We supply cleanroom builders and want our own fan filter unit: a box that sits in a cleanroom ceiling, draws air from the void above and blows it down filtered.
We expect to sell 1,500 a year at a middle price; buyers compare quotes, but a leaking or noisy unit comes back.

1. It fits a ceiling grid of 1200 x 600 mm pitch. The tees are 50 mm wide and stand up to 45 mm above their ledges. Leave at least 10 mm between neighbouring units.
2. Height above the ledges: 400 mm at most.
3. The final filter is class H14 in the stock panel size, 1170 x 570 x 69 mm with an 18 mm rim, so that any maker's replacement fits. Its frame may not be drilled.
4. Mean air speed below the filter: at least 0.40 m/s when new, and 0.30 m/s when the filter's resistance has doubled.
5. It runs day and night at 5 to 40 °C on 230 V, 50 Hz, and takes at most 200 W. The mains lead plugs into an IEC 60320 C14 inlet.
6. At least three air settings, chosen by hand at the unit.
7. Noise: at most 60 dB(A) at 1 m.
8. Complete mass: at most 35 kg. Two people lift it into place, and each may pull with 300 N.
9. Two people change the final filter without tools. Coarse dust is caught before it, and that stage is cleaned from above every three months.
10. The fan and its motor can be replaced from above with the unit in the ceiling.
11. A 12 mm test finger reaches no moving or live part.
12. Nothing downstream of the filter sheds particles, and air that leaks from the box never enters the room unfiltered.

We cut, fold, weld, machine, paint and assemble in house. Our suppliers cover castings, mouldings, pressed, spun and extruded metal, wire goods, rubber and foam, motors and electrical parts.

# The design

**How much air, and against what**

The panel's 18 mm rim leaves 1134 x 534 mm open, or 0.606 m². I design for 0.45 m/s so that 0.40 has some margin: 0.606 x 0.45 x 3600 = 980 m³/h. At that flow I allow 120 Pa for a clean H14 pack, 52 Pa for the coarse filter and finger screen, 25 Pa for the turns and 5 Pa for the wire screens in the air guides' mouths. That makes 202 Pa.

A forward-curved blower in a scroll is the usual cheap answer. Set upright to blow down, its housing stands about 1.6 wheel diameters high, so a 200 mm wheel needs 320 mm. With 77 mm of filter and gaskets below, all 400 mm is gone and nothing is left to spread the air. A backward-curved wheel lying flat, with its motor inside it, is much lower.

I choose a 380 mm wheel at 1,150 rpm. Its tip speed is π x 0.38 x 1150 / 60 = 23 m/s, and I estimate 225 Pa at the design flow. A 310 mm wheel at the same speed would give 225 x (310/380)² = 150 Pa, which is too little. Run faster, it would still have a smaller eye: scaled from my 213 mm throat to 174 mm, the air would enter at 11.5 m/s instead of 7.6, and its velocity pressure would rise from 35 to 79 Pa. The larger wheel should also be quieter.

**Spreading the air in a low box**

The casing is 1175 x 575 x 210 mm. A deck divides it: fan above, filter below. The deck is 640 mm long, which leaves a 266 mm opening at each end. Two curved guides collect the swirl and send half the air each way. A wire screen stands in each guide's mouth, 205 x 141 mm, where 490 m³/h pass at 4.7 m/s. It is 80% open and costs about a third of the 13 Pa velocity pressure, so I allow 5 Pa. Curved end baffles turn the air under the deck, and a shallow V under the middle spreads it. The filter's own resistance does the final evening.

The deck has a folded steel bridge under the motor, two long steel beams, and aluminium plates that close the surface. The bridge also hangs from the roof through the guides, so these carry load as well as steer air.

**Hard mounts or soft**

The inlet ring dips about 12 mm into the wheel's eye with 3.5 mm of radial gap; a wide gap would let air short-circuit. Rubber mounts lose here. At 1,150 rpm the disturbance is 19.2 Hz, and mounts tuned to half of that sag 9810 / (2π x 9.6)² = 2.7 mm under the fan's weight. If they are as soft sideways, the wheel can touch the ring. I bolt the motor down hard, balance wheel and rotor as one, and make the deck stiff. I estimate its lowest mode at 29 Hz and the casing's own at about 24 Hz. The second is close enough to 19.2 Hz that a tap test on the first unit must settle it.

**Sealing by weight**

Clamps would need tools or holes in the filter frame. Instead the fan box simply rests on the filter's upper gasket, and four corner brackets keep it in place with 2.5 mm of play a side. Their flared lower edges find the filter from more than 6 mm aside.

The catch is pressure. The fan box weighs about 246 N, but 120 Pa over 1.16 x 0.56 m lifts with 78 N. On a filter due for a change the lift is about 125 N, half of the weight. A flat gasket 10 mm wide and 3,440 mm round would see 168 / 34,400 = 4.9 kPa on a clean filter. Sponge that needs 14 kPa for 25% would then be squeezed by less than 10%. So the gasket is a ridge, 10 mm wide at its base and 0.5 mm at its crown. The foam supplier bonds it into a closed self-adhesive frame, one for each face of the filter. I estimate 27 to 38% squeeze while running. The lower gasket bears the filter too and reaches almost 50%, about as far as I want this sponge to go.

Leaks from the casing return to the ceiling void. Downstream there is only glass-fibre paper, cured polyurethane, aluminium, a coated face guard and the inner edge of the closed-cell gasket.

**Reaching everything from above**

The roof has a 444 mm opening. Motor, wheel and mount come out through it as one; the mount is 404 x 150 mm, 431 mm across its corners. Its four screws lie 203 mm from the axis, between the wheel's rim at 190 and the opening's edge at 222, so a driver reaches them straight down. A spun conical cover closes the opening and carries the inlet ring.

Above the throat lies a bought welded-wire screen with gaps of about 8 mm. On it lies a 5 mm polyester pad for coarse dust, held by a wire guard with two screws. The control box sits on the roof beside the cover: C14 inlet with fuse, two-pole rocker switch, three-position speed switch, run capacitor and a plug for the motor.

**Lifting**

The handles stand near the ends. A 1 mm roof alone would buckle up under 300 N, so a folded channel 36 x 28 mm lies under each handle and leads the pull to the long walls. The screws are 56.5 mm from the middle and the beam's ends 285 mm, so the moment is 150 N x 228.5 mm = 34 Nm. That gives 87 MPa in the plain channel and about 92 MPa at the handle's holes; sheet of this grade usually yields above 140 MPa, though the grade doesn't guarantee it.

**Making it at 1,500 a year**

Large press tools would not pay. Casing, end walls, deck steel and control box are laser-cut and folded from 1 mm galvanised sheet, the motor mount from 2 mm. That asks for one thickness per piece, reliefs where folds meet and holes clear of bends. The casing is a wrap with open ends, because the 1171 mm beams must slide in lengthwise. The end baffles have 288 air holes each and go to the punch. Blades, at 13,500 a year, earn a small die.

Cover, inlet ring and shroud are spun from 1.5 mm aluminium, with rounded corners and no undercut. Handles are moulded in glass-filled nylon. The filter frame is an aluminium extrusion, mitred and keyed, with the media potted into it. Motor, media, finger screen, mouth screens, switches and fasteners are bought. Whether all this suits a middle price is unknown until parts and hours are costed.

**Order of assembly**

The filter is built and potted on its own. Wheel, motor and mount are joined and balanced. The deck is riveted, and the casing slides over it. Then come end baffles, handle beams, handles, end walls, brackets and control box. The fan goes in through the roof and its lead is clipped and plugged. The cover follows, with its ring centred by a feeler through the open throat, then screen, pad and guard. The box is tested and wiped before it meets the filter.

**Check against the brief**

1. Grid: 10 mm between units isn't shown yet. The unit is 1185 x 585 mm over the brackets' flares, so 15 mm stays between centred neighbours, and 10 mm when both boxes have taken up their 2.5 mm of play towards each other. That leaves nothing for folding tolerances or a filter laid off centre, so the play or the flares must shrink before release. The brackets end about 54 mm above the ledge. Weak spot: on a 50 mm tee the lower gasket's contact ends only about 2 mm from the ledge's edge, so the filter must be laid centrally. Nothing in the model centres it yet: stops or a laying gauge must be added.
2. Height: met, 346 mm to the control box's screw heads.
3. Filter size and undrilled frame: met. Any maker's replacement: to be tested. It needs the same ridge gaskets on both faces, so a spare pair of the self-adhesive frames, not in the model yet, is to be packed with each unit, for panels bought without gaskets, and further pairs sold as spares. Their 10 mm base lies wholly on the stock 18 mm rim, and the fan box presses on them with the same 168 N. Before release we must scan such a panel with them. H14: to be scanned.
4. Air speed: to be tested. I expect 0.45 m/s new and 0.36 m/s at doubled resistance. Only 23 Pa is in reserve when new.
5. Power: 175 W by the motor's rating, met. C14 inlet: met. Continuous running at 5 to 40 °C: to be tested.
6. Three settings: met.
7. Noise: to be tested.
8. Mass: met, about 31 kg, and fan box and filter are carried apart. 300 N a handle: open. The beam's 92 MPa needs a guaranteed yield, so its sheet must be ordered as S220GD or better, and the nylon handle's strength has still to be worked out.
9. Filter change without tools: met. The pad comes out upwards after two screws, so cleaning from above is met; whether the air speed holds through three months' dust is to be tested.
10. Fan from above: to be tested. The fan passes the opening with 6 mm a side, but a hand has only 32 mm beside the wheel to reach in. With a grommet near the deck's end, the lead would have to be taped down 125 mm outside the opening, out of reach. So the grommet sits just outside the cover, and the lead rises to it from its clip without tape. The clip's screw lies 199 mm from the axis, between the wheel's rim at 190 and the opening's edge at 222, so a driver reaches it straight down. A new fan's lead is passed up through the grommet's hole before the fan is lowered. Whether the lead keeps clear of the wheel has to be tried. The ring must also be centred again each time.
11. Finger: met, with gaps of about 8 mm over the wheel and a closed box round the live parts. Lifted off its filter, the fan box has an open underside, so it must be unplugged first. As the wheel still runs on for a while, wire screens with gaps of 10 mm close the guides' mouths, the only ways from below to the wheel. Round their edges at most 4.5 mm stays open.
12. Clean side: shedding, and leaks at potting and gaskets, are to be tested by scanning. Leaks from the box go to the void and not to the room: met.

design.py (build123d, millimetres) builds the pieces and their assembly, and ends with product, the parts list, where each made piece names the folder of its shop programs. Its other words: bodies: what moves as one, the first standing still; joins: how the copies of a body hold; joints: a tree, each at 0 in the pose drawn; after: joints that move first; holds_by: the pair that keeps a setting, or hand, or load; cables: drawn only; order: each copy with the way it comes from, and how far; show: about six seconds of the product at work; along: threaded on before the wire is fixed; yearly: how many are made in a year; spec: the ratings, loads, sizes and flows of such a product; harnesses: wires and cables with their ends, holds and runs, cut to length. Part 1 of 2:

FILE: design.py
"""Fan filter unit for a 1200 x 600 ceiling grid: a three-speed backward-curved fan over a HEPA panel."""
from math import asin, degrees, radians, sqrt, tan

from build123d import *


SHEET, BEND_R = 1, 1
FOLD = SHEET + BEND_R  # from an outside face to the end of its bend
SETBACK = FOLD + 0.5  # flanges end this far short of a corner
SPUN = 1.5  # aluminium of the cover, inlet ring and wheel
RIVET_HOLE, M4_HOLE, M5_HOLE, M6_HOLE = 3.3, 4.5, 5.5, 6.6
RIVET_NUT_HOLE, CLINCH_HOLE, M5_CLINCH_HOLE, STUD_HOLE = 6, 5.4, 6.4, 4
LOCK_T = 0.8  # a serrated washer, drawn tight and without its teeth

# HEPA panel of the stock size, with an unpierced frame: it lies on the grid's ledges, and the fan box rests on it
FILTER_L, FILTER_W, FILTER_H = 1170, 570, 69
RAIL_WALL, RAIL_RIM, RAIL_RIB = 1.5, 18, 3
KEY_LEG, KEY_T, KEY_PLAY = 40, 2, 0.4
KEY_H = FILTER_H - 2 * RAIL_WALL - KEY_PLAY
PACK_L, PACK_W, PACK_H, MESH_L, MESH_W, MESH_T = 1162, 562, 50, 1158, 558, 0.6
POT_LONG, POT_SHORT = 8, 6  # the resin's level over a rail's back: the pleat ends stand 4 deep in it
PLEATS, PAPER, DIAMOND, STRAND = 145, 1, (50, 30), 2  # pleats and mesh are drawn coarse
# A ridge of closed-cell EPDM sponge, 14 kPa at 25%: it stays squeezed when the fan's pressure bears half of the fan box's weight
GASKET_W, GASKET_CROWN = 10, 0.5
FOAM, FOAM_SQUEEZED = 5, 3.5  # gaskets are drawn at their free thickness, half of the squeeze into each face

# Casing
LENGTH, WIDTH, HEIGHT = 1175, 575, 210
LEDGE, END_FLANGE = 21, 16
FOOT = FOAM + FILTER_H + FOAM_SQUEEZED
TOP = FOOT + HEIGHT
SEAM_X, SEAM_PITCH, SEAM_Z = LENGTH / 2 - 9, 120, (180, 270)
END_RIVET_Z, BEAM_Y = 137, 240
BRACKET_LEG, BRACKET_H, BRACKET_Z = 36, 55, 57
BRACKET_IN, BRACKET_RIVET_Z = 22, (85, 105)
FLARE, FLARE_H = 4, 9  # the brackets' lower edges find the filter from 6 aside
GROMMET_AT, GROMMET_D, GROMMET_H, LEAD_D = (-185, -208), 23, 4, 8  # just outside the cover, within reach of the roof's opening
GROMMET_HOLE, GROMMET_FLATS, GROMMET_TAIL = 20, 18, 10  # the motor's plug passes this hole

# Inlet
COVER_R, CONE_FOOT_R, CONE_TOP_R, COVER_H, COVER_SCREW_R = 250, 222, 171, 32, 240
COVER_BORE_R, COVER_BLEND = 140, 6
COVER_HOLE = 5.5  # play to centre the inlet ring in the wheel's eye
NUT_HEAD, COVER_FOAM, SEAL_R, SEAL_W = 1, 1.5, 234, 8
COVER_LIFT = NUT_HEAD  # the cover closes on the rivet nuts' heads and squeezes its gasket by a third
COVER_TOP = TOP + COVER_LIFT + COVER_H
RING_R, BELL_R, RING_H = 166, 30, 45
SCREEN_R, SCREEN_T, SCREEN_HUB_R, SCREEN_EYE_R = 151.5, 3, 19, 5
SCREEN_WIRE, SCREEN_PITCH, SCREEN_RINGS, SCREEN_SPOKE, SCREEN_SPOKES = 1.5, 9.5, 13, 2.8, 12
PAD_R, PAD_T, PAD_NOTCH, SPACER_H = 160, 5, 10, 8
WIRE, EYE_R, EYE_TAIL, GUARD_SCREW_R, GUARD_TURN = 2, 3.2, 4, 157, 12
GUARD_RINGS = [26 + 27.5 * i for i in range(6)]
SPOKE_W, SPOKE_FROM, SPOKE_BEND = 24, 49, 3
CROSS_HALF = sqrt(GUARD_SCREW_R**2 - EYE_R**2)
CROSS_Z = COVER_TOP + SCREEN_T + SPACER_H + WIRE / 2

# Fan deck and baffles; the deck's lowest mode, 29 Hz, is 1.5 times the fan's top speed
DECK_Z, DECK_L, DECK_W, DECK_LIP = 145, 640, 572, 16
BEAM_W, BEAM_H = 40, 20
SPAN = 2 * BEAM_Y - BEAM_W - 4  # what lies between the beams
BRIDGE_L, BRIDGE_W, BRIDGE_H, BRIDGE_PLAY = WIDTH - 2 * SHEET, 150, 34, 0.5
PLATE_L = (DECK_L - BRIDGE_W) / 2 - BRIDGE_PLAY
MOUNT_L, MOUNT_W, MOUNT_H, MOUNT_T = 404, 110, 15, 2
MOUNT_PITCH = 132, 384  # a driver reaches these screws between the wheel's rim and the roof's opening
VEE_W, VEE_H, VEE_LIP = 420, 56, 20
BAFFLE_W, BAFFLE_SLOPE, BAFFLE_LIP, BAFFLE_R, BAFFLE_REACH, BAFFLE_DROP = 520, 100, 12, 30, 70, (40, 50)
PERF_D, PERF_PITCH, PERF_COUNT = 8, 14, (8, 36)
TAB, TAB_HOLE, RELIEF = 15, 8, 2
# A curved strip: start, heading, then straight lengths and (radius, angle) in turn
GUIDE = (30, WIDTH / 2 - FOLD), 180, [60, (238, 80), 40, (70, 80), 10, (25, -160), 80]
GUIDE_H = TOP - SHEET - DECK_Z
# Wire screens between a guide's end and the long wall keep fingers from the wheel when the fan box is lifted off
MOUTH_AT, MOUTH_PITCH, MOUTH_COUNT = (-309, -180), (12, 45), (17, 3)
MOUTH_FOOT_L, MOUTH_FOOT_W, MOUTH_FOOT_X, MOUTH_FOOT_PITCH = 20, 10, 14, 60
GUIDE_GAP, HANGER_PITCH = 1, 40  # sealant fills the gap at a guide's edges; two rivets hang the bridge from its first tab

# Fan: at 1150 rpm and 980 m3/h (0.45 m/s) the wheel gives about 225 Pa; the clean HEPA takes 120, prefilter and screen 52, the turns 25, the mouth screens 5.
# At twice the HEPA's resistance 0.36 m/s is left
WHEEL_R, WHEEL_EYE_R, EYE_GAP, SHROUD_H, SHROUD_BLEND = 190, 112, 3.5, 26, 15
MANDREL_R, TRIM = 3, 0.5  # shroud and inlet ring are spun as cups, and their floors cut out
THROAT_R = WHEEL_EYE_R - TRIM - EYE_GAP - SPUN
BLADE = (140, 0), 66, [22, (160, 19), 22]
BLADES, BLADE_H = 9, 70
MOTOR_D, MOTOR_H, STATOR_H, STATOR_PCD = 102, 90, 19, 70
CORE_D, CORE_H, AIR_GAP = 80, 76, 0.5  # the stator's wound core stands inside the rotor's bell
FLANGE_D, FLANGE_Z, FLANGE_T, FLANGE_PCD = 140, 27, 6, 122
MOTOR_Z = DECK_Z + MOUNT_H  # bolted down hard, so that the wheel keeps its gap; the whole fan box floats on the filter's gaskets
BLADE_Z = MOTOR_Z + FLANGE_Z + SPUN
LEAD_ANGLE, LEAD_Z, CLIP_R, CLIP_REACH, CLIP_T = 218, 6, 199, 12, 1.2

# Handle
HANDLE_X, HANDLE_L, HANDLE_W, HANDLE_H = 559, 132, 24, 41
HANDLE_KNEE, HANDLE_TOP_L, HANDLE_EDGE, GRIP_L, GRIP_H, GRIP_ROUND = 17, 106, 2, 94, 31, 1.1
HANDLE_WALL, HANDLE_FLOOR, HANDLE_PITCH, HANDLE_WELL, DRAFT = 3.5, 4.5, 113, (13, 16), 1
HANDLE_NUT_HOLE, HANDLE_RECESS_D, HANDLE_RECESS_H = 9, 13.5, 1.5  # for an M6 rivet nut
HANDLE_BEAM_X, HANDLE_BEAM_W, HANDLE_BEAM_H = 552, 36, 28

# Control box; its places are taken from the middle of its floor
BOX_AT, BOX_L, BOX_W, BOX_H = (-437, -145), 140, 180, 55
BOX_LIP, LID_FOOT = 24, 19
LID_SCREWS, FOOT_SCREW = [(-60, 74), (60, 74)], (0, -102)
PANEL_Z, INLET_Y, ROCKER_Y, KNOB_Y, SOCKET_X = 30, 42, 9, -38, -33
INLET_CUT, ROCKER_CUT, SOCKET_CUT = (27.5, 32), (19.2, 22), (19, 12)  # the inlet is an IEC 60320 C14
KNOB_D, KNOB_H, KNOB_LIFT = 20, 16, 3
SELECTOR_HOLE, PEG_HOLE, PEG_X = 10.2, 3.1, 10.5  # M10 bush and the peg that keeps it from turning
STUD_AT, CAPACITOR_AT, CAPACITOR_EAR, EAR_T, LUG_T, NUT_H = (-5, 60), (28, 20), 29.5, 2.5, 0.8, 3.2
INLET_TABS = {"L": (-7, 3), "N": (7, 3), "PE": (0, 7)}  # from outside, earth up: live on the left
INLET_PINS = {"L": 12, "N": 12, "PE": 15}  # earth makes first and breaks last
ROCKER_TABS = {"L": (7, -5.5), "N": (7, 5.5), "L1": (0, -5.5), "N1": (0, 5.5)}
SELECTOR_TABS = {"L1": (-9, 0), "High": (4, 8), "Mid": (9, 0), "Low": (4, -8)}
CAPACITOR_TABS = {"in": (-16, 0), "N1": (-8, 0), "Aux": (8, 0), "spare": (16, 0)}
INLET_DEPTH, ROCKER_DEPTH, SELECTOR_DEPTH, SOCKET_DEPTH, TAB_L = 24, 12.5, 15, 10, 8
SOCKET_OUT, PLUG_OUT = 5, 11

UP, DOWN, EAST, WEST, NORTH, SOUTH = (0, 0, 1), (0, 0, -1), (1, 0, 0), (-1, 0, 0), (0, 1, 0), (0, -1, 0)
LOW = Align.CENTER, Align.CENTER, Align.MIN
HIGH = Align.CENTER, Align.CENTER, Align.MAX


def section(*corners, t=SHEET):
    """Section of a bent sheet from the corners of one face, metal on the left; a third number is an inner radius."""
    points = [Vector(c[:2]) for c in corners]
    with BuildSketch() as sketch:
        with BuildLine():
            here = points[0]
            for corner, point, following in zip(corners[1:], points[1:], points[2:]):
                way = (point - here).normalized()
                turn = way.get_signed_angle(following - point, Vector(UP))
                radius = (*corner, BEND_R)[2] + (t if turn > 0 else 0)
                flat = Line(here, point - way * radius * tan(radians(abs(turn) / 2)))
                here = JernArc(flat @ 1, way, radius, turn) @ 1
            Line(here, points[-1])
            offset(amount=t, side=Side.LEFT)
        make_face()
    return sketch.sketch


def channel(width, depth):
    return section((width / 2, -depth), (width / 2, 0), (-width / 2, 0), (-width / 2, -depth))


def curve(start, heading, steps):
    """The lines and arcs of a curved strip."""
    edges = [PolarLine(start, steps[0], heading)]
    for (radius, angle), length in zip(steps[1::2], steps[2::2]):
        arc = JernArc(edges[-1] @ 1, edges[-1] % 1, radius, angle)
        edges += [arc, Line(arc @ 1, arc @ 1 + (arc % 1) * length)]
    return edges


def tab_holes(lines):
    return [Pos(line @ 0.5 + (line % 0).rotate(Axis.Z, 90) * TAB_HOLE) for line in lines]


def grid(x, y, z=0, nx=2, ny=2):
    return [Pos(Z=z) * p for p in GridLocations(x, y, nx, ny)]


def circle(radius, count, z=0, start=0):
    return [Pos(Z=z) * p for p in PolarLocations(radius, count, start)]


def each(outer, inner):
    return [a * b for a in outer for b in inner]


# Places of the pieces; a fastener's z axis points out of its hole
FRONT, LEFT, UNDER = Rot(X=90), Rot(Z=-90) * Rot(X=90), Rot(X=180)
BOTH = circle(0, 2)
ROOF, DECK, FILTER, BOX = Pos(Z=TOP), Pos(Z=DECK_Z), Pos(Z=FOAM), Pos(*BOX_AT, TOP)
COVER, RING = ROOF * Pos(Z=COVER_LIFT), Pos(Z=COVER_TOP - SPUN)
ENDS = each(BOTH, [Pos(-LENGTH / 2, 0, TOP)])
BAFFLES = each(BOTH, [Pos(SHEET - LENGTH / 2, 0, END_RIVET_Z)])
BEAMS = grid(0, 2 * BEAM_Y, DECK_Z, nx=1)
PLATES = each(BOTH, [DECK * Pos(X=(PLATE_L - DECK_L) / 2)])
MOUTHS = each(BOTH, [DECK * Pos(*MOUTH_AT)])
LONG_SIDES, SHORT_SIDES = each(BOTH, [Pos(Y=-FILTER_W / 2)]), each(BOTH, [Pos(X=FILTER_L / 2) * Rot(Z=90)])
GASKET_LEVELS = [FILTER * Rot(Y=180), Pos(Z=FOOT - (FOAM + FOAM_SQUEEZED) / 2)]
PACK = FILTER * Pos(Z=(FILTER_H - PACK_H) / 2)
MESHES = [FILTER * Pos(Z=z) for z in (RAIL_WALL, FILTER_H - RAIL_WALL - MESH_T)]
KEY_X, KEY_Y = FILTER_L / 2 - RAIL_WALL, FILTER_W / 2 - RAIL_WALL
KEYS = each(circle(0, 2, FOAM + RAIL_WALL), [Pos(-KEY_X, -KEY_Y), Pos(KEY_X, -KEY_Y) * Rot(Z=90)])
CORNERS = each(circle(0, 2, BRACKET_Z), [Pos(-LENGTH / 2, -WIDTH / 2), Pos(LENGTH / 2, -WIDTH / 2) * Rot(Z=90)])
HANDLES = each(BOTH, [Pos(-HANDLE_X, 0, TOP) * Rot(Z=90)])
HANDLE_FEET = each(HANDLES, grid(HANDLE_PITCH, 0, ny=1))
HANDLE_BEAMS = each(BOTH, [Pos(-HANDLE_BEAM_X, 0, TOP - SHEET)])
RIVET_NUTS = circle(COVER_SCREW_R, 6, TOP) + [BOX * Pos(FOOT_SCREW)]
COVER_SCREWS = each(RIVET_NUTS[:-1], [Pos(Z=COVER_LIFT + SPUN)])
INLET_SCREWS = circle(GUARD_SCREW_R, 4, COVER_TOP, GUARD_TURN)
MOTOR_SCREWS = each(circle(STATOR_PCD / 2, 4, MOTOR_Z - MOUNT_T, 45), [UNDER])
MOUNT_SCREWS = grid(*MOUNT_PITCH, DECK_Z + MOUNT_T)
MOUNT_NUTS = each(grid(*MOUNT_PITCH, DECK_Z - SHEET), [UNDER])
WHEEL_SCREWS = circle(FLANGE_PCD / 2, 4, BLADE_Z)
CLIP = DECK * Rot(Z=LEAD_ANGLE) * Pos(X=CLIP_R) * Rot(Z=-90)
CLIP_SCREW = CLIP * Pos(X=CLIP_REACH)
RING_SCREWS = each(INLET_SCREWS[::2], [Pos(Z=SCREEN_T)])
INLET = BOX * Pos(-BOX_L / 2, INLET_Y, PANEL_Z) * LEFT
ROCKER = BOX * Pos(-BOX_L / 2, ROCKER_Y, PANEL_Z) * LEFT * Rot(Z=90)
SELECTOR = BOX * Pos(SHEET - BOX_L / 2, KNOB_Y, PANEL_Z) * LEFT
SOCKET = BOX * Pos(SOCKET_X, SHEET - BOX_W / 2, PANEL_Z) * FRONT
CAPACITOR = BOX * Pos(*CAPACITOR_AT, SHEET)
CAPACITOR_FACE = Pos(0, -17, 10) * Rot(X=-90)
STUDS = [BOX * Pos(STUD_AT), BOX * Pos(CAPACITOR_AT) * Pos(X=CAPACITOR_EAR)]
EARTH_LUGS = [STUDS[0] * Pos(Z=SHEET + LOCK_T + i * (LUG_T + NUT_H)) for i in (0, 1)]  # supply first, each under its own nut
LOCK_WASHERS = [STUDS[0] * Pos(Z=SHEET), STUDS[1] * Pos(Z=SHEET + EAR_T), EARTH_LUGS[1] * Pos(Z=LUG_T), CLIP_SCREW * Pos(Z=2 * CLIP_T),
                *WHEEL_SCREWS, *RING_SCREWS]
NUTS = [LOCK_WASHERS[1] * Pos(Z=LOCK_T), EARTH_LUGS[0] * Pos(Z=LUG_T), LOCK_WASHERS[2] * Pos(Z=LOCK_T)]
LID_TOPS = [BOX * Pos(x, y, BOX_H) for x, y in LID_SCREWS]
CLINCH_NUTS = ([CLIP_SCREW * Pos(Z=-SHEET) * UNDER] + each(INLET_SCREWS, [Pos(Z=-2 * SPUN) * UNDER])
               + each(LID_TOPS, [Pos(Z=-2 * SHEET) * UNDER]))

GUIDE_CURVE, BLADE_CURVE = curve(*GUIDE), curve(*BLADE)
GUIDE_TABS, BLADE_TABS = [GUIDE_CURVE[i] for i in (0, 2, -1)], BLADE_CURVE[::2]
HANGER_HOLE, MIDDLE_HOLE, TAIL_HOLE = tab_holes(GUIDE_TABS)
GUIDE_FEET = [*each([HANGER_HOLE], grid(HANGER_PITCH, 0, ny=1)), MIDDLE_HOLE, TAIL_HOLE]
BLADE_HOLES = each(circle(0, BLADES), tab_holes(BLADE_TABS))
WHEEL_RIVETS = each(BLADE_HOLES, [Pos(Z=BLADE_Z - SPUN) * UNDER]) + each(BLADE_HOLES, [Pos(Z=BLADE_Z + BLADE_H + SPUN)])
END_RIVETS = each(BOTH, [Pos(-LENGTH / 2, y, END_RIVET_Z) * LEFT for y in (-BEAM_Y, BEAM_Y)])
BAFFLE_RIVETS = each(BOTH, [Pos(-LENGTH / 2, 0, END_RIVET_Z) * LEFT])
BRIDGE_RIVETS = grid(BRIDGE_W - 24, 2 * BEAM_Y, DECK_Z)
PLATE_RIVETS = each(PLATES, grid(PLATE_L - 40, 2 * BEAM_Y))
VEE_RIVETS = each(grid(VEE_W + VEE_LIP, SPAN - 140, DECK_Z - 2 * SHEET), [UNDER])
GUIDE_RIVETS = each(each(circle(0, 2, DECK_Z - SHEET), GUIDE_FEET), [UNDER])
ROOF_RIVETS = each(circle(0, 2, TOP), [HANGER_HOLE, MIDDLE_HOLE])
RING_RIVETS = circle(GUARD_SCREW_R, 4, COVER_TOP, GUARD_TURN + 45)
MOUTH_RIVETS = each(each(MOUTHS, [Pos(X=MOUTH_FOOT_X)]), grid(0, MOUTH_FOOT_PITCH, WIRE, nx=1))
SEAM_RIVETS = grid(2 * SEAM_X, SEAM_PITCH, TOP, ny=5) + each(BOTH, [Pos(x, -WIDTH / 2, z) * FRONT for x in (-SEAM_X, SEAM_X) for z in SEAM_Z])
BRACKET_RIVETS = each(BOTH, [p for s in (-1, 1) for z in BRACKET_RIVET_Z for p in (
    Pos(s * (LENGTH / 2 - BRACKET_IN), -WIDTH / 2 - SHEET, z) * FRONT, Pos(-LENGTH / 2 - SHEET, s * (WIDTH / 2 - BRACKET_IN), z) * LEFT)])
BOX_RIVETS = each([BOX * Pos(X=10)], grid(BOX_L - 60, BOX_W - 70, SHEET))
RIVETS = BRIDGE_RIVETS + PLATE_RIVETS + VEE_RIVETS + GUIDE_RIVETS + ROOF_RIVETS + SEAM_RIVETS + BAFFLE_RIVETS + BRACKET_RIVETS + BOX_RIVETS
LONG_RIVETS = END_RIVETS + RING_RIVETS + MOUTH_RIVETS


def holes(place, fasteners, d):
    """The holes that these fasteners need in a piece at that place."""
    punch = Solid.make_cylinder(d / 2, 7, Plane.XY.offset(-4))
    return [place.inverse() * p * punch for p in fasteners]


# ---------------------------------------------------------------- casing

def mitres(x, y):
    """What is cut off the ends of a ledge, whose bend ends at y and runs from -x to x."""
    with BuildSketch() as ends:
        Polygon((x, y), (x - LEDGE, y - LEDGE), (x, y - LEDGE), align=None)
        mirror(about=Plane.YZ)
    return ends.sketch


def grommet_hole(play=0):
    with BuildSketch() as hole:
        Circle((GROMMET_HOLE - play) / 2)
        Rectangle(GROMMET_D, GROMMET_FLATS - play, mode=Mode.INTERSECT)
    return hole.sketch


def make_casing():
    y = WIDTH / 2
    with BuildPart() as casing:
        with BuildSketch(Plane.YZ):
            add(section((y - LEDGE, -HEIGHT), (y, -HEIGHT), (y, 0), (-y, 0), (-y, -HEIGHT), (LEDGE - y, -HEIGHT)))
        extrude(amount=LENGTH / 2 - SHEET, both=True)
        with BuildSketch(Plane.XY.offset(-HEIGHT)), Locations(BOTH):
            add(mitres(LENGTH / 2 - SHEET, y - FOLD))
        extrude(amount=SHEET, both=True, mode=Mode.SUBTRACT)
        Hole(CONE_FOOT_R, SHEET)  # motor, wheel and mount pass here as one
        with BuildSketch(Pos(GROMMET_AT)):
            add(grommet_hole())
        extrude(amount=-SHEET, mode=Mode.SUBTRACT)
        add(holes(ROOF, STUDS[:1], STUD_HOLE), mode=Mode.SUBTRACT)  # the earth stud bonds casing and control box
        add(holes(ROOF, ROOF_RIVETS + SEAM_RIVETS + BRACKET_RIVETS + BOX_RIVETS, RIVET_HOLE), mode=Mode.SUBTRACT)
        add(holes(ROOF, RIVET_NUTS, RIVET_NUT_HOLE) + holes(ROOF, HANDLE_FEET, HANDLE_NUT_HOLE), mode=Mode.SUBTRACT)
    return casing.part


def make_end_wall():
    y = WIDTH / 2 - SHEET
    with BuildPart() as wall:
        with BuildSketch(Plane.XY.offset(SETBACK - HEIGHT)):
            add(section((END_FLANGE, y), (0, y), (0, -y), (END_FLANGE, -y)))
        extrude(amount=HEIGHT - SHEET - 2 * SETBACK)
        with BuildSketch(Plane.XZ):  # flange under the top
            add(section((END_FLANGE, -SHEET), (0, -SHEET), (0, -HEIGHT / 2)))
        extrude(amount=y - SETBACK, both=True)
        with BuildSketch(Plane.XZ):  # ledge on the gasket, level with the casing's
            add(section((0, -HEIGHT / 2), (0, -HEIGHT), (LEDGE, -HEIGHT)))
        extrude(amount=y - SETBACK, both=True)
        with BuildSketch(Pos(Z=-HEIGHT) * Rot(Z=90)):
            add(mitres(y - SETBACK, -FOLD))
        extrude(amount=SHEET, both=True, mode=Mode.SUBTRACT)
        add(holes(ENDS[0], SEAM_RIVETS + END_RIVETS + BAFFLE_RIVETS + BRACKET_RIVETS, RIVET_HOLE), mode=Mode.SUBTRACT)
    return wall.part


def make_corner_bracket():  # keeps the fan box on the filter, with 2.5 of play a side
    with BuildPart() as bracket:
        with BuildSketch(Plane.YZ.offset(SETBACK)):
            add(section((-SHEET, BRACKET_H), (-SHEET, FLARE_H), (-SHEET - FLARE, 0)))
        extrude(amount=BRACKET_LEG - SETBACK, dir=EAST)
        mirror(about=Plane((0, 0, 0), z_dir=(1, -1, 0)))
        with BuildSketch(Plane.XY.offset(FLARE_H + SETBACK)):
            add(section((-SHEET, BRACKET_LEG), (-SHEET, -SHEET), (BRACKET_LEG, -SHEET)))
        extrude(amount=BRACKET_H - FLARE_H - SETBACK)
        add(holes(CORNERS[0], BRACKET_RIVETS, RIVET_HOLE), mode=Mode.SUBTRACT)
    return bracket.part


def make_handle_beam():  # leads the handle's pull to the long walls: 87 MPa at 300 N
    with BuildPart() as beam:
        with BuildSketch(Plane.XZ):
            add(channel(HANDLE_BEAM_W, HANDLE_BEAM_H))
        extrude(amount=WIDTH / 2 - SETBACK, both=True)
        add(holes(HANDLE_BEAMS[0], HANDLE_FEET, HANDLE_NUT_HOLE), mode=Mode.SUBTRACT)
    return beam.part


def grip_opening():
    with BuildSketch() as opening:
        Trapezoid(GRIP_L, GRIP_H + GRIP_ROUND, 90 - DRAFT, align=(Align.CENTER, Align.MIN))
        fillet(opening.vertices().group_by(Axis.Y)[-1], 5)
    return opening.sketch


def make_handle():
    x = HANDLE_L / 2
    with BuildPart() as handle:
        with BuildSketch(Plane.XZ) as side:
            Polygon((0, 0), (x, 0), (x - 0.5, HANDLE_KNEE), (HANDLE_TOP_L / 2, HANDLE_H), (0, HANDLE_H), align=None)
            mirror(about=Plane.YZ)
            fillet(side.vertices().filter_by(lambda v: v.Y > 0 and abs(v.X) > 1), 7)
        extrude(amount=HANDLE_W, both=True)
        with BuildSketch(Plane.YZ):
            Trapezoid(HANDLE_W, 2 * HANDLE_H, 90 - DRAFT, align=(Align.CENTER, Align.MIN))
        extrude(amount=HANDLE_L, both=True, mode=Mode.INTERSECT)
        fillet(handle.edges().filter_by(lambda e: e.center().Z > 1 and abs(e.center().Y) > 1), HANDLE_EDGE)
        with BuildPart(mode=Mode.SUBTRACT):
            with BuildSketch(Plane.XZ):
                add(grip_opening())
            extrude(amount=HANDLE_W, both=True)
            with BuildSketch(Plane.YZ), Locations((0, GRIP_H + HANDLE_EDGE)):  # the walls are round where the fingers bear
                with GridLocations(HANDLE_W - HANDLE_WALL - 2 * GRIP_H * tan(radians(DRAFT)), 0, 2, 1):
                    Circle(HANDLE_EDGE)
            extrude(amount=HANDLE_L, both=True, mode=Mode.SUBTRACT)
        with BuildSketch():  # the grip is cored from below
            RectangleRounded(GRIP_L - 1, HANDLE_W - 2 * HANDLE_WALL, 2)
        extrude(amount=HANDLE_H - HANDLE_WALL, taper=DRAFT, mode=Mode.SUBTRACT)
        with BuildSketch(Plane.XY.offset(HANDLE_FLOOR)):  # wells for the screws
            with GridLocations(HANDLE_PITCH, 0, 2, 1):
                RectangleRounded(*HANDLE_WELL, 3)
        extrude(amount=HANDLE_H, taper=-DRAFT, mode=Mode.SUBTRACT)
        with GridLocations(HANDLE_PITCH, 0, 2, 1):
            Hole(M6_HOLE / 2)
            Cylinder(HANDLE_RECESS_D / 2, HANDLE_RECESS_H, align=LOW, mode=Mode.SUBTRACT)
    return handle.part


# ---------------------------------------------------------------- fan deck and wheel

def make_fan_plate():
    with BuildPart() as plate:
        with BuildSketch(Plane.XZ):
            add(channel(PLATE_L, DECK_LIP))
        extrude(amount=SPAN / 2, both=True)
        Box(PLATE_L - 2 * SETBACK, DECK_W, SHEET, align=HIGH)
        add(holes(PLATES[0], PLATE_RIVETS + VEE_RIVETS + GUIDE_RIVETS + MOUTH_RIVETS, RIVET_HOLE) + holes(PLATES[0], [CLIP_SCREW], CLINCH_HOLE), mode=Mode.SUBTRACT)
    return plate.part


def make_bridge():
    """The deck's middle: it carries the fan to the guides' first tabs, which hang from the roof beside the long walls."""
    with BuildPart() as bridge:
        with BuildSketch(Plane.XZ):
            add(channel(BRIDGE_W, BRIDGE_H))
        extrude(amount=BRIDGE_L / 2 - SETBACK, both=True)
        with BuildSketch(Plane.YZ):
            add(channel(BRIDGE_L, DECK_LIP))
        extrude(amount=BRIDGE_W / 2 - SETBACK, both=True)
        with GridLocations(BRIDGE_W, 2 * BEAM_Y, 2, 2):  # windows for the beams
            Box(2 * SETBACK, BEAM_W + 4 * BRIDGE_PLAY, SHEET + BEAM_H + 2 * BRIDGE_PLAY, align=HIGH, mode=Mode.SUBTRACT)
        add(holes(DECK, BRIDGE_RIVETS + GUIDE_RIVETS, RIVET_HOLE) + holes(DECK, MOUNT_NUTS, M5_CLINCH_HOLE), mode=Mode.SUBTRACT)
    return bridge.part


def make_motor_mount():
    x, t = MOUNT_W / 2, MOUNT_T
    with BuildPart() as mount:
        with BuildSketch(Plane.XZ):
            add(section((BRIDGE_W / 2, t), (x, t, t), (x, MOUNT_H, t), (-x, MOUNT_H, t), (-x, t, t), (-BRIDGE_W / 2, t), t=t))
        extrude(amount=MOUNT_L / 2, both=True)
        add(holes(DECK, MOTOR_SCREWS + MOUNT_SCREWS, M5_HOLE), mode=Mode.SUBTRACT)
    return mount.part


def make_beam():
    length = LENGTH - 4 * SHEET
    with BuildPart() as beam:
        with BuildSketch(Plane.YZ):
            add(channel(BEAM_W, BEAM_H))
        extrude(amount=length / 2 - SETBACK, both=True)
        with BuildSketch(Plane.XZ):  # tabs for the end walls
            add(channel(length, BEAM_H - FOLD))
        extrude(amount=BEAM_W / 2 - SETBACK, both=True)
        add(holes(BEAMS[0] * Pos(Z=-SHEET), BRIDGE_RIVETS + PLATE_RIVETS + END_RIVETS, RIVET_HOLE), mode=Mode.SUBTRACT)
    return beam.part


def make_vee_baffle():
    x = VEE_W / 2
    with BuildPart() as baffle:
        with BuildSketch(Plane.XZ):
            add(section((x + VEE_LIP, 0), (x, 0), (0, -VEE_H), (-x, 0), (-x - VEE_LIP, 0)))
        extrude(amount=SPAN / 2, both=True)
        add(holes(DECK * Pos(Z=-SHEET), VEE_RIVETS, RIVET_HOLE), mode=Mode.SUBTRACT)
    return baffle.part


def make_end_baffle():
    """A perforated slope across the upper corner, and below it a curve that turns the air under the deck."""
    top = TOP - SHEET - END_RIVET_Z
    with BuildPart() as baffle:
        with BuildSketch(Plane.XZ):
            add(section((BAFFLE_SLOPE + BAFFLE_LIP, top), (BAFFLE_SLOPE, top), (0, top - BAFFLE_SLOPE),
                        (0, -BAFFLE_DROP[0], BAFFLE_R), (BAFFLE_REACH, -BAFFLE_DROP[1])))
        extrude(amount=BAFFLE_W / 2, both=True)
        add(holes(BAFFLES[0], END_RIVETS + BAFFLE_RIVETS, RIVET_HOLE), mode=Mode.SUBTRACT)
        with BuildSketch(Plane((BAFFLE_SLOPE / 2, 0, top - BAFFLE_SLOPE / 2), x_dir=(1, 0, 1), z_dir=(1, 0, -1))):
            with GridLocations(PERF_PITCH, PERF_PITCH, *PERF_COUNT):
                Circle(PERF_D / 2)
        extrude(amount=2 * SHEET, both=True, mode=Mode.SUBTRACT)
    return baffle.part


def tabbed_strip(edges, tabs, height, gap=0):
    """A curved strip with a tab above and below some of its straights; its edges stand back from them by the gap."""
    with BuildPart() as strip:
        with BuildSketch(Plane.XY.offset(gap)):
            with BuildLine():
                add(edges)
                offset(amount=SHEET, side=Side.LEFT)
            make_face()
        extrude(amount=height - 2 * gap, dir=UP)
        for line in tabs:
            across = Plane(line @ 0.5, x_dir=(line % 0).rotate(Axis.Z, 90), z_dir=line % 0)
            with BuildSketch(across):
                with Locations((0, 0), (0, height)):
                    Rectangle(2 * FOLD, 2 * (FOLD + SHEET))
            extrude(amount=line.length / 2, both=True, mode=Mode.SUBTRACT)
            with BuildSketch(across):
                add(section((TAB, height), (0, height), (0, 0), (TAB, 0)))
            extrude(amount=line.length / 2 - RELIEF, both=True)
    return strip.part


def make_air_guide():
    with BuildPart() as guide:
        add(tabbed_strip(GUIDE_CURVE, GUIDE_TABS, GUIDE_H, GUIDE_GAP))
        add(holes(DECK, GUIDE_RIVETS + ROOF_RIVETS, RIVET_HOLE), mode=Mode.SUBTRACT)
    return guide.part


def make_fan_blade():
    with BuildPart() as blade:
        add(tabbed_strip(BLADE_CURVE, BLADE_TABS, BLADE_H))
        with Locations(tab_holes(BLADE_TABS)):
            Hole(RIVET_HOLE / 2)
    return blade.part


def make_back_disc():
    with BuildPart() as disc:
        Cylinder(WHEEL_R, SPUN, align=LOW)
        Hole(MOTOR_D / 2 + 0.15)  # centres on the rotor
        with PolarLocations(FLANGE_PCD / 2, 4):
            Hole(M4_HOLE / 2)
        with Locations(BLADE_HOLES):
            Hole(RIVET_HOLE / 2)
    return disc.part


def make_shroud():
    with BuildPart() as shroud:
        with BuildSketch(Plane.XZ):
            add(section((0, SHROUD_H), (WHEEL_EYE_R, SHROUD_H, MANDREL_R), (WHEEL_EYE_R, 0, SHROUD_BLEND - SPUN), (WHEEL_R, 0), t=SPUN))
        revolve()
        Hole(WHEEL_EYE_R - TRIM)
        with Locations(BLADE_HOLES):
            Hole(RIVET_HOLE / 2)
    return shroud.part


# ---------------------------------------------------------------- inlet

def make_cover():
    with BuildPart() as cover:
        with BuildSketch(Plane.XZ):
            add(section((COVER_R, SPUN), (CONE_FOOT_R, SPUN, COVER_BLEND), (CONE_TOP_R, COVER_H, COVER_BLEND), (COVER_BORE_R, COVER_H), t=SPUN))
        revolve()
        for fasteners, d in (COVER_SCREWS, COVER_HOLE), (INLET_SCREWS, M4_HOLE), (RING_RIVETS, RIVET_HOLE):
            add(holes(COVER, fasteners, d), mode=Mode.SUBTRACT)
    return cover.part


def make_inlet_ring():
    with BuildPart() as ring:
        with BuildSketch(Plane.XZ):
            add(section((RING_R, 0), (THROAT_R, 0, BELL_R), (THROAT_R, -RING_H, MANDREL_R), (0, -RING_H), t=SPUN))
        revolve()
        Hole(THROAT_R - TRIM)
        add(holes(RING, INLET_SCREWS, CLINCH_HOLE) + holes(RING, RING_RIVETS, RIVET_HOLE), mode=Mode.SUBTRACT)
    return ring.part


def make_prefilter():
    with BuildPart() as pad:
        Cylinder(PAD_R, PAD_T, align=LOW)
        with PolarLocations(GUARD_SCREW_R, 4, GUARD_TURN):
            Hole(PAD_NOTCH / 2)
    return pad.part


def make_cover_gasket():
    with BuildPart() as gasket:
        Cylinder(SEAL_R, COVER_FOAM, align=LOW)
        Hole(SEAL_R - SEAL_W)
    return gasket.part


def make_guard_ring(number):  # rolled and butt welded; drawn without the joint
    with BuildPart() as ring:
        Torus(GUARD_RINGS[number - 1], WIRE / 2)
    return ring.part


def make_guard_spoke():
    y = SPOKE_W / 2
    with BuildPart() as spoke:
        with BuildLine():
            FilletPolyline((SPOKE_FROM, -y), (GUARD_RINGS[-1], -y), (GUARD_RINGS[-1], y), (SPOKE_FROM, y), radius=SPOKE_BEND)
        with BuildSketch(Plane((SPOKE_FROM, -y, 0), z_dir=(1, 0, 0))):
            Circle(WIRE / 2)
        sweep()
    return spoke.part


def make_cross_wire():
    with BuildPart() as wire:
        with BuildLine():
            Line((-CROSS_HALF, 0), (CROSS_HALF, 0))
            for side in (-1, 1):
                eye = JernArc((side * CROSS_HALF, 0), (side, 0), EYE_R, 180)
                Line(eye @ 1, eye @ 1 + (eye % 1) * EYE_TAIL)
        with BuildSketch(Plane.YZ):
            Circle(WIRE / 2)
        sweep()
    return wire.part


# ---------------------------------------------------------------- filter

def rail_outline():
    """The frame's extrusion: a channel with two ribs that hold the corner keys"""
    w, rib = RAIL_WALL, RAIL_WALL + KEY_T + KEY_PLAY
    half = [(0, 0), (RAIL_RIM, 0), (RAIL_RIM, w), (rib + w, w), (rib + w, w + RAIL_RIB), (rib, w + RAIL_RIB), (rib, w), (w, w)]
    return half + [(y, FILTER_H - z) for y, z in reversed(half)]


def mitred_rail(length):
    with BuildPart() as rail:
        with BuildSketch(Plane.YZ):
            Polygon(*rail_outline(), align=None)
        extrude(amount=length / 2, both=True)
        with BuildSketch():
            Trapezoid(length, RAIL_RIM, 45, align=(Align.CENTER, Align.MIN))
        extrude(amount=FILTER_H, mode=Mode.INTERSECT)
    return rail.part


def make_long_rail():
    return mitred_rail(FILTER_L)


def make_short_rail():
    return mitred_rail(FILTER_W)


def make_corner_key():
    with BuildPart() as key:
        with BuildSketch():
            Rectangle(KEY_LEG, KEY_T, align=Align.MIN)
            Rectangle(KEY_T, KEY_LEG, align=Align.MIN)
        extrude(amount=KEY_H)
    return key.part


def potting(side, length, level):
    """The resin in a rail that lies on its back as a trough, round all that stands in it"""
    with BuildPart() as resin:
        with Locations((0, RAIL_WALL, RAIL_WALL)):
            Box(length, level - RAIL_WALL, FILTER_H - 2 * RAIL_WALL, align=(Align.CENTER, Align.MIN, Align.MIN))
        mesh = Box(MESH_L, MESH_W, MESH_T, align=LOW, mode=Mode.PRIVATE)
        for places, piece in ((each([FILTER], LONG_SIDES), make_long_rail()), (each([FILTER], SHORT_SIDES), make_short_rail()),
                              (KEYS, make_corner_key()), (MESHES, mesh), ([PACK], make_media_pack())):
            add([(FILTER * side).inverse() * p * piece for p in places], mode=Mode.SUBTRACT)
    return resin.part


def make_long_potting():  # seals the pleats' open ends
    return potting(LONG_SIDES[0], 2 * KEY_X, POT_LONG)


def make_short_potting():  # seals the pack's last fold
    return potting(SHORT_SIDES[0], FILTER_W - 2 * POT_LONG, POT_SHORT)


def gasket_outline():
    return [(0, 0), (GASKET_W, 0), ((GASKET_W + GASKET_CROWN) / 2, FOAM), ((GASKET_W - GASKET_CROWN) / 2, FOAM)]


def gasket_strip(length):
    with BuildPart() as strip:
        with BuildSketch(Plane.YZ):
            Polygon(*gasket_outline(), align=None)
        extrude(amount=length / 2, both=True)
        with BuildSketch():
            Trapezoid(length, RAIL_RIM, 45, align=(Align.CENTER, Align.MIN))
        extrude(amount=2 * FOAM, mode=Mode.INTERSECT)
    return strip.part


def make_gasket_frame():  # closed and self-adhesive, so that it also fits a panel bought without gaskets
    with BuildPart() as frame:
        add([p * gasket_strip(FILTER_L) for p in LONG_SIDES] + [p * gasket_strip(FILTER_W) for p in SHORT_SIDES])
    return frame.part


# ---------------------------------------------------------------- control box

def make_box_base():
    x, y, z = BOX_L / 2, BOX_W / 2, BOX_H - SHEET
    with BuildPart() as base:
        with BuildSketch(Plane.XZ):
            add(section((-x, z), (-x, 0), (x, 0), (x, z)))
        extrude(amount=y - SHEET - SETBACK, both=True)
        with Locations([(s * (x - SHEET / 2), FOLD / 2, z) for s in (-1, 1)]):  # the side walls close the corners
            Box(SHEET, BOX_W - FOLD, z - FOLD - SHEET, align=HIGH)
        with BuildSketch(Plane.YZ):
            add(section((SHEET - y, z - FOLD), (SHEET - y, 0), (y, 0), (y, z), (y - BOX_LIP, z)))
        extrude(amount=x - SETBACK, both=True)
        for place, size in (INLET, INLET_CUT), (ROCKER, ROCKER_CUT), (SOCKET, SOCKET_CUT):
            with Locations(BOX.inverse() * place):
                Box(*size, 2 * FOLD, mode=Mode.SUBTRACT)
        add(holes(BOX, [SELECTOR], SELECTOR_HOLE) + holes(BOX, [SELECTOR * Pos(X=PEG_X)], PEG_HOLE), mode=Mode.SUBTRACT)
        add(holes(BOX, BOX_RIVETS, RIVET_HOLE) + holes(BOX, LID_TOPS, CLINCH_HOLE), mode=Mode.SUBTRACT)
        add(holes(BOX, STUDS[:1], M4_HOLE) + holes(BOX, STUDS[1:], STUD_HOLE), mode=Mode.SUBTRACT)
    return base.part


def make_box_lid():
    y, foot = BOX_W / 2, NUT_HEAD + SHEET
    with BuildPart() as lid:
        with BuildSketch(Plane.YZ):
            add(section((y, BOX_H), (-y, BOX_H), (-y, foot), (-y - LID_FOOT, foot)))
        extrude(amount=BOX_L / 2, both=True)
        with Locations(BOX.inverse() * SOCKET):
            Box(SOCKET_CUT[0] + 4, SOCKET_CUT[1] + 4, 2 * FOLD, mode=Mode.SUBTRACT)
        add(holes(BOX, LID_TOPS + RIVET_NUTS, M4_HOLE), mode=Mode.SUBTRACT)
    return lid.part


# ---------------------------------------------------------------- bought parts

def make_washer(outside, bore, thickness):
    with BuildPart() as washer:
        with BuildSketch():
            Circle(outside / 2)
            Circle(bore / 2, mode=Mode.SUBTRACT)
        extrude(amount=thickness)
    return washer.part


def make_rivet(grip):  # the mandrel's head stays in and stops the bore; it is left out
    with BuildPart() as rivet:
        with BuildSketch(Plane.XZ):
            with BuildLine():
                Polyline((3.35, 0.45), (3.35, 0), (1.6, 0), (1.6, -grip))
                Spline((1.6, -grip), (2.3, -grip - 1.28), (1.73, -grip - 3.2), tangents=((1, 0), (-0.2, -1)))
                Polyline((1.73, -grip - 3.2), (1, -grip - 3.2), (1, 1.3))
                ThreePointArc((1, 1.3), (2.14, 1.06), (3.35, 0.45))
            make_face()
        revolve()
    return rivet.part


def make_screw(d, length):
    head, height = {4: (8, 3.1), 5: (9.5, 3.7), 6: (12, 4.6)}[d]
    with BuildPart() as screw:
        Cylinder(head / 2, height, align=LOW)
        fillet(screw.edges().sort_by(Axis.Z)[-1], height / 2)
        Cylinder(d / 2, length, align=HIGH)
        with Locations(Pos(Z=height), Pos(Z=height) * Rot(Z=90)):
            Box(d, d / 5, height, mode=Mode.SUBTRACT)
    return screw.part


def make_nut(d, flats, height):
    with BuildPart() as nut:
        with BuildSketch():
            RegularPolygon(flats / 2, 6, major_radius=False)
        extrude(amount=height)
        Hole(d / 2)
    return nut.part


def make_rivet_nut(d):  # the work bears on its head; the bulge that setting raises under the sheet is left out
    head, head_h, body, length, neck, neck_l = {4: (9, NUT_HEAD, 5.9, 10, 4.7, 5.5), 6: (13, 1.5, 8.9, 14, 7.2, 7.5)}[d]
    with BuildPart() as nut:
        Cylinder(head / 2, head_h, align=LOW)
        Cylinder(body / 2, length, align=HIGH)
        Hole(d / 2)
        Hole(neck / 2, neck_l)
        with Locations((0, 0, -0.6)), PolarLocations(body / 2, 24):  # knurl
            Box(0.3, 0.06 * body, length, align=HIGH, mode=Mode.SUBTRACT)
    return nut.part


def make_clinch_nut(d):
    body, shank = {4: (7.9, CLINCH_HOLE), 5: (8.7, M5_CLINCH_HOLE)}[d]
    with BuildPart() as nut:
        Cylinder(body / 2, 2, align=LOW)
        Cylinder(shank / 2, 0.9, align=HIGH)
        Hole(d / 2)
    return nut.part


def make_guard_spacer():  # screwed into the inlet ring's nut, so it stays when the guard comes off
    with BuildPart() as standoff:
        with BuildSketch(Plane.XZ):
            Polygon((0, -8), (1.58, -8), (2, -7.58), (2, -1.05), (1.55, -1.05), (1.55, 0), (3.57, 0), (4.13, 0.56),
                    (4.13, SPACER_H - 0.56), (3.57, SPACER_H), (2, SPACER_H), (2, 1.5), (0, 1.5), align=None)
        revolve()
        with BuildSketch():
            RegularPolygon(3.5, 6, major_radius=False, rotation=30)
        extrude(amount=SPACER_H, both=True, mode=Mode.INTERSECT)
    return standoff.part


def make_finger_screen():  # 79% open, it carries the prefilter and keeps fingers out; its rings are drawn sunk in the spokes
    with BuildPart() as screen:
        with BuildSketch():
            Circle(SCREEN_R + SCREEN_T / 2)
            Circle(SCREEN_R - SCREEN_T / 2, mode=Mode.SUBTRACT)
            Circle(SCREEN_HUB_R)
            with PolarLocations(GUARD_SCREW_R, 4, GUARD_TURN):
                Circle(SCREEN_EYE_R)
                Circle(M4_HOLE / 2, mode=Mode.SUBTRACT)
        extrude(amount=SCREEN_T)
        with Locations(circle(SCREEN_HUB_R - 1, SCREEN_SPOKES, SCREEN_T / 2, GUARD_TURN)):
            Cylinder(SCREEN_SPOKE / 2, SCREEN_R - SCREEN_HUB_R + 1, rotation=(0, 90, 0), align=LOW)
        add([Pos(Z=SCREEN_T - SCREEN_WIRE / 2) * Solid.make_torus(SCREEN_R - (i + 1) * SCREEN_PITCH, SCREEN_WIRE / 2) for i in range(SCREEN_RINGS)])
    return screen.part


def make_mouth_screen():  # welded wires, drawn square and in one plane
    (across, up), (nx, ny) = MOUTH_PITCH, MOUTH_COUNT
    with BuildPart() as screen:
        with BuildSketch(Plane.YZ):
            with Locations((0, (up * ny + WIRE) / 2)):
                Rectangle(across * nx + WIRE, up * ny + WIRE)
                with GridLocations(across, up, nx, ny):
                    Rectangle(across - WIRE, up - WIRE, mode=Mode.SUBTRACT)
        extrude(amount=WIRE)
        with GridLocations(0, MOUTH_FOOT_PITCH, 1, 2):
            Box(MOUTH_FOOT_L, MOUTH_FOOT_W, WIRE, align=(Align.MIN, Align.CENTER, Align.MIN))
        add(holes(MOUTHS[0], MOUTH_RIVETS, RIVET_HOLE), mode=Mode.SUBTRACT)
    return screen.part


def make_stud(length):  # its flush head is left out
    with BuildPart() as stud:
        Cylinder(STUD_HOLE / 2, length, align=LOW)
    return stud.part


def make_grommet():  # two hinged halves that grip the lead's jacket and snap into the roof; their ridges are left out
    with BuildPart() as grommet:
        with BuildSketch():
            add(grommet_hole(play=0.2))
        extrude(amount=-SHEET)
        with Locations((0, 0, -SHEET)):
            Cone(GROMMET_HOLE / 2 - 0.9, GROMMET_HOLE / 2 + 0.5, GROMMET_TAIL - SHEET, align=HIGH)
        Box(GROMMET_D, GROMMET_FLATS - 0.2, GROMMET_TAIL, align=HIGH, mode=Mode.INTERSECT)
        Box(GROMMET_D, 0.3, GROMMET_TAIL, align=HIGH, mode=Mode.SUBTRACT)
        Cylinder(GROMMET_D / 2, GROMMET_H, align=LOW)
        fillet(grommet.edges().sort_by(Axis.Z)[-1], GROMMET_H / 2)
        Hole(LEAD_D / 2)
    return grommet.part


def make_cable_clip():
    with BuildPart() as clip:
        with BuildSketch(Plane.XZ):
            Rectangle(CLIP_REACH + 5, 2 * CLIP_T, align=Align.MIN)
            with Locations((0, LEAD_D / 2 + CLIP_T)):
                Circle(LEAD_D / 2 + CLIP_T)
                Circle(LEAD_D / 2, mode=Mode.SUBTRACT)
        extrude(amount=5, both=True)
        with Locations((CLIP_REACH, 0)):
            Hole(2.2)
    return clip.part


def make_motor_stator():
    with BuildPart() as stator:
        Cylinder(MOTOR_D / 2, STATOR_H, align=LOW)
        Cylinder(CORE_D / 2, CORE_H, align=LOW)
        with PolarLocations(STATOR_PCD / 2, 4, 45):
            Hole(2.5, 14)
        with Locations((0, 0, CORE_H)):
            Hole(6.05, CORE_H - 4)
    return stator.part


def make_motor_rotor():
    with BuildPart() as rotor:
        with Locations((0, 0, MOTOR_H)):
            Cylinder(MOTOR_D / 2, MOTOR_H - STATOR_H - 2, align=HIGH)
        fillet(rotor.edges().sort_by(Axis.Z)[-1], 12)
        with Locations((0, 0, FLANGE_Z)):
            Cylinder(FLANGE_D / 2, FLANGE_T, align=HIGH)
        Hole(CORE_D / 2 + AIR_GAP, CORE_H + 4)
        with Locations((0, 0, MOTOR_H)):
            Cylinder(6, MOTOR_H - 4, align=HIGH)
        with PolarLocations(FLANGE_PCD / 2, 4):
            Hole(2)
    return rotor.part


def make_media_pack():
    fold = (PACK_L - PAPER) / (2 * PLEATS)
    zigzag = [(i * fold - PACK_L / 2, PACK_H * (i % 2)) for i in range(2 * PLEATS + 1)]
    with BuildPart() as pack:
        with BuildSketch(Plane.XZ):
            Polygon(*[(x + PAPER / 2, z * 0.8) for x, z in zigzag], *[(x + PAPER / 2, z * 0.8 + PACK_H * 0.2) for x, z in reversed(zigzag)], align=None)
            with GridLocations(PACK_L - PAPER, 0, 2, 1):
                Rectangle(PAPER, PACK_H, align=(Align.CENTER, Align.MIN))
        extrude(amount=PACK_W / 2, both=True)
    return pack.part


def make_face_guard():
    a, b = DIAMOND[0] / 2, DIAMOND[1] / 2
    opening = Wire.make_polygon([(a - STRAND, 0), (0, b - STRAND / 2), (STRAND - a, 0), (0, STRAND / 2 - b)])
    nx, ny = int(MESH_L / 2 / a) - 1, int(MESH_W / 2 / b) - 1
    openings = [Pos(i * a, j * b) * opening for i in range(-nx, nx + 1) for j in range(-ny, ny + 1) if (i + j) % 2]
    with BuildPart() as guard:
        extrude(Face(Wire.make_rect(MESH_L, MESH_W), openings), MESH_T, dir=(0, 0, 1))
    return guard.part


def panel_unit(cut, rim, depth, tabs, tab_w=4.8):
    """A snap-in body: rim in front of the panel, two catches and push-on tabs behind it."""
    with BuildPart() as unit:
        Box(*rim, align=LOW)
        fillet(unit.edges().filter_by(Axis.Z), 1)
        Box(cut[0] - 0.3, cut[1] - 0.3, depth, align=HIGH)
        with BuildSketch(Plane.XZ):
            Polygon((cut[0] / 2 - 0.5, -SHEET), (cut[0] / 2 - 0.5, -7), (cut[0] / 2 + 0.6, -SHEET), align=None)
            mirror(about=Plane.YZ)
        extrude(amount=3, both=True)
        for x, y in tabs.values():
            with Locations((x, y, -depth)):
                Box(0.8, tab_w, TAB_L, align=HIGH)
    return unit.part


def make_mains_inlet():
    with BuildPart() as inlet:
        add(panel_unit(INLET_CUT, (31, 36, 3), INLET_DEPTH, INLET_TABS, 6.3))
        with BuildSketch(Plane.XY.offset(3)):
            Polygon((-12.3, -3.3), (12.3, -3.3), (12.3, 8.3), (7.3, 13.3), (-7.3, 13.3), (-12.3, 8.3), align=None)
        extrude(amount=-16.5, mode=Mode.SUBTRACT)
        for pin, length in INLET_PINS.items():
            with Locations((*INLET_TABS[pin], -13.5)):
                Box(2, 4, length, align=LOW)
        with BuildSketch(Pos(0, -10.2, 3)):  # fuse drawer
            Rectangle(24, 8)
            Rectangle(23, 7, mode=Mode.SUBTRACT)
        extrude(amount=-1.5, mode=Mode.SUBTRACT)
    return inlet.part


def make_switch_housing():
    with BuildPart() as housing:
        add(panel_unit(ROCKER_CUT, (21, 24, 2), ROCKER_DEPTH, ROCKER_TABS))
        Box(16.9, 20.3, 9.2, mode=Mode.SUBTRACT)
        with Locations(Pos(Z=1) * FRONT):
            Cylinder(0.65, 21.2, mode=Mode.SUBTRACT)
    return housing.part


def make_switch_rocker():
    with BuildPart() as rocker:
        pivot = Pos(Z=1) * Rot(Y=-10) * FRONT  # switched off
        with BuildSketch(pivot):
            Circle(8.3)
            Polygon((0, 1.3), (-8.3, 2.76), (-8.3, -2), (8.3, -2), (8.3, 2.76), align=None, mode=Mode.INTERSECT)
        extrude(amount=10, both=True)
        with Locations(pivot):
            Cylinder(0.6, 21.1)
    return rocker.part


def make_selector_body():
    with BuildPart() as body:
        Cylinder(15, SELECTOR_DEPTH, align=HIGH)
        Cylinder(5, 5, align=LOW)
        Hole(3.05, 5)
        with Locations((PEG_X, 0)):
            Cylinder(1.4, 1.8, align=LOW)
        with Locations([(x, y, -SELECTOR_DEPTH) for x, y in SELECTOR_TABS.values()]):
            Box(0.8, 4.8, TAB_L, align=HIGH)
    return body.part


def make_selector_shaft():
    with BuildPart() as shaft:
        with Locations((0, 0, -5)):
            Cylinder(3, 20, align=LOW)
        with Locations((0, 4.5, 5)):  # 6 mm D shaft
            Box(6, 6, 10, align=LOW, mode=Mode.SUBTRACT)
    return shaft.part


def make_knob():
    with BuildPart() as knob:
        Cylinder(KNOB_D / 2, KNOB_H, align=LOW)
        chamfer(knob.edges().sort_by(Axis.Z)[-1], 0.8)
        with Locations((0, 0, 3)), PolarLocations(KNOB_D / 2 + 0.5, 20):
            Cylinder(1.1, KNOB_H, align=LOW, mode=Mode.SUBTRACT)
        Hole(8.5, 2.5)
        add(Pos(Z=-KNOB_LIFT) * make_selector_shaft(), mode=Mode.SUBTRACT)
        with Locations((0, KNOB_D / 4, KNOB_H)):  # pointer
            Box(1.2, 6, 0.8, mode=Mode.SUBTRACT)
    return knob.part


def make_capacitor():
    with BuildPart() as case:
        Box(47, 34, 20, align=LOW)
        with Locations((CAPACITOR_EAR, 0)):
            Box(12, 12, EAR_T, align=LOW)
            Hole(2.15)
        with Locations([CAPACITOR_FACE * Pos(at) for at in CAPACITOR_TABS.values()]):
            Box(0.8, 4.8, TAB_L, align=HIGH)
    return case.part


def make_motor_socket():
    with BuildPart() as socket:
        add(panel_unit(SOCKET_CUT, (21, 14, SOCKET_OUT), SOCKET_DEPTH, {}))
        with Locations((0, 0, SOCKET_OUT)):
            Box(4, 15.4, 1.5, align=HIGH)  # lug for the plug's latch
            Box(14, 9.8, 9, align=HIGH, mode=Mode.SUBTRACT)
    return socket.part


def make_motor_plug():
    with BuildPart() as plug:
        Box(13.8, 9.6, PLUG_OUT, align=LOW)
        Box(13.8, 9.6, 9, align=HIGH)
        with BuildSketch(Plane.YZ):  # latch
            Polygon((4.8, 4), (7.8, 4), (7.8, -1.6), (7.1, -1.6), (8, -3.6), (8.8, -3.6), (8.8, 9), (7.8, 9), (7.8, 5.5), (4.8, 5.5), align=None)
        extrude(amount=2, both=True)
    return plug.part

if __name__ == "__main__":
    rivet, long_rivet, wheel_rivet = make_rivet(2 * SHEET), make_rivet(3 * SHEET), make_rivet(SHEET + SPUN)
    blade, baffle, handle = make_fan_blade(), make_end_baffle(), make_handle()
    face_guard, long_potting, short_potting = make_face_guard(), make_long_potting(), make_short_potting()
    assembly = Compound(children=[
        ROOF * make_casing(),  # Casing-1
        *[p * make_end_wall() for p in ENDS],  # End wall
        *[p * make_corner_bracket() for p in CORNERS],  # Corner bracket
        *[p * make_handle_beam() for p in HANDLE_BEAMS],  # Handle beam
        *[p * handle for p in HANDLES],  # Handle
        *[p * make_rivet_nut(6) for p in HANDLE_FEET],  # Handle rivet nut
        *[p * Pos(Z=HANDLE_FLOOR) * make_washer(12, 6.4, 1.6) for p in HANDLE_FEET],  # Handle washer
        *[p * Pos(Z=HANDLE_FLOOR + 1.6) * make_screw(6, 20) for p in HANDLE_FEET],  # Handle screw
        *[p * rivet for p in RIVETS],  # Rivet
        *[p * long_rivet for p in LONG_RIVETS],  # Long rivet
        *[p * make_rivet_nut(4) for p in RIVET_NUTS],  # Rivet nut
        *[p * make_clinch_nut(4) for p in CLINCH_NUTS],  # Clinch nut
        ROOF * Pos(GROMMET_AT) * make_grommet(),  # Grommet-1
        *[p * make_fan_plate() for p in PLATES],  # Fan plate
        DECK * make_bridge(),  # Bridge-1
        DECK * Pos(Z=-SHEET) * make_vee_baffle(),  # Vee baffle-1
        *[p * Pos(Z=-SHEET) * make_beam() for p in BEAMS],  # Beam
        *[DECK * p * make_air_guide() for p in BOTH],  # Air guide
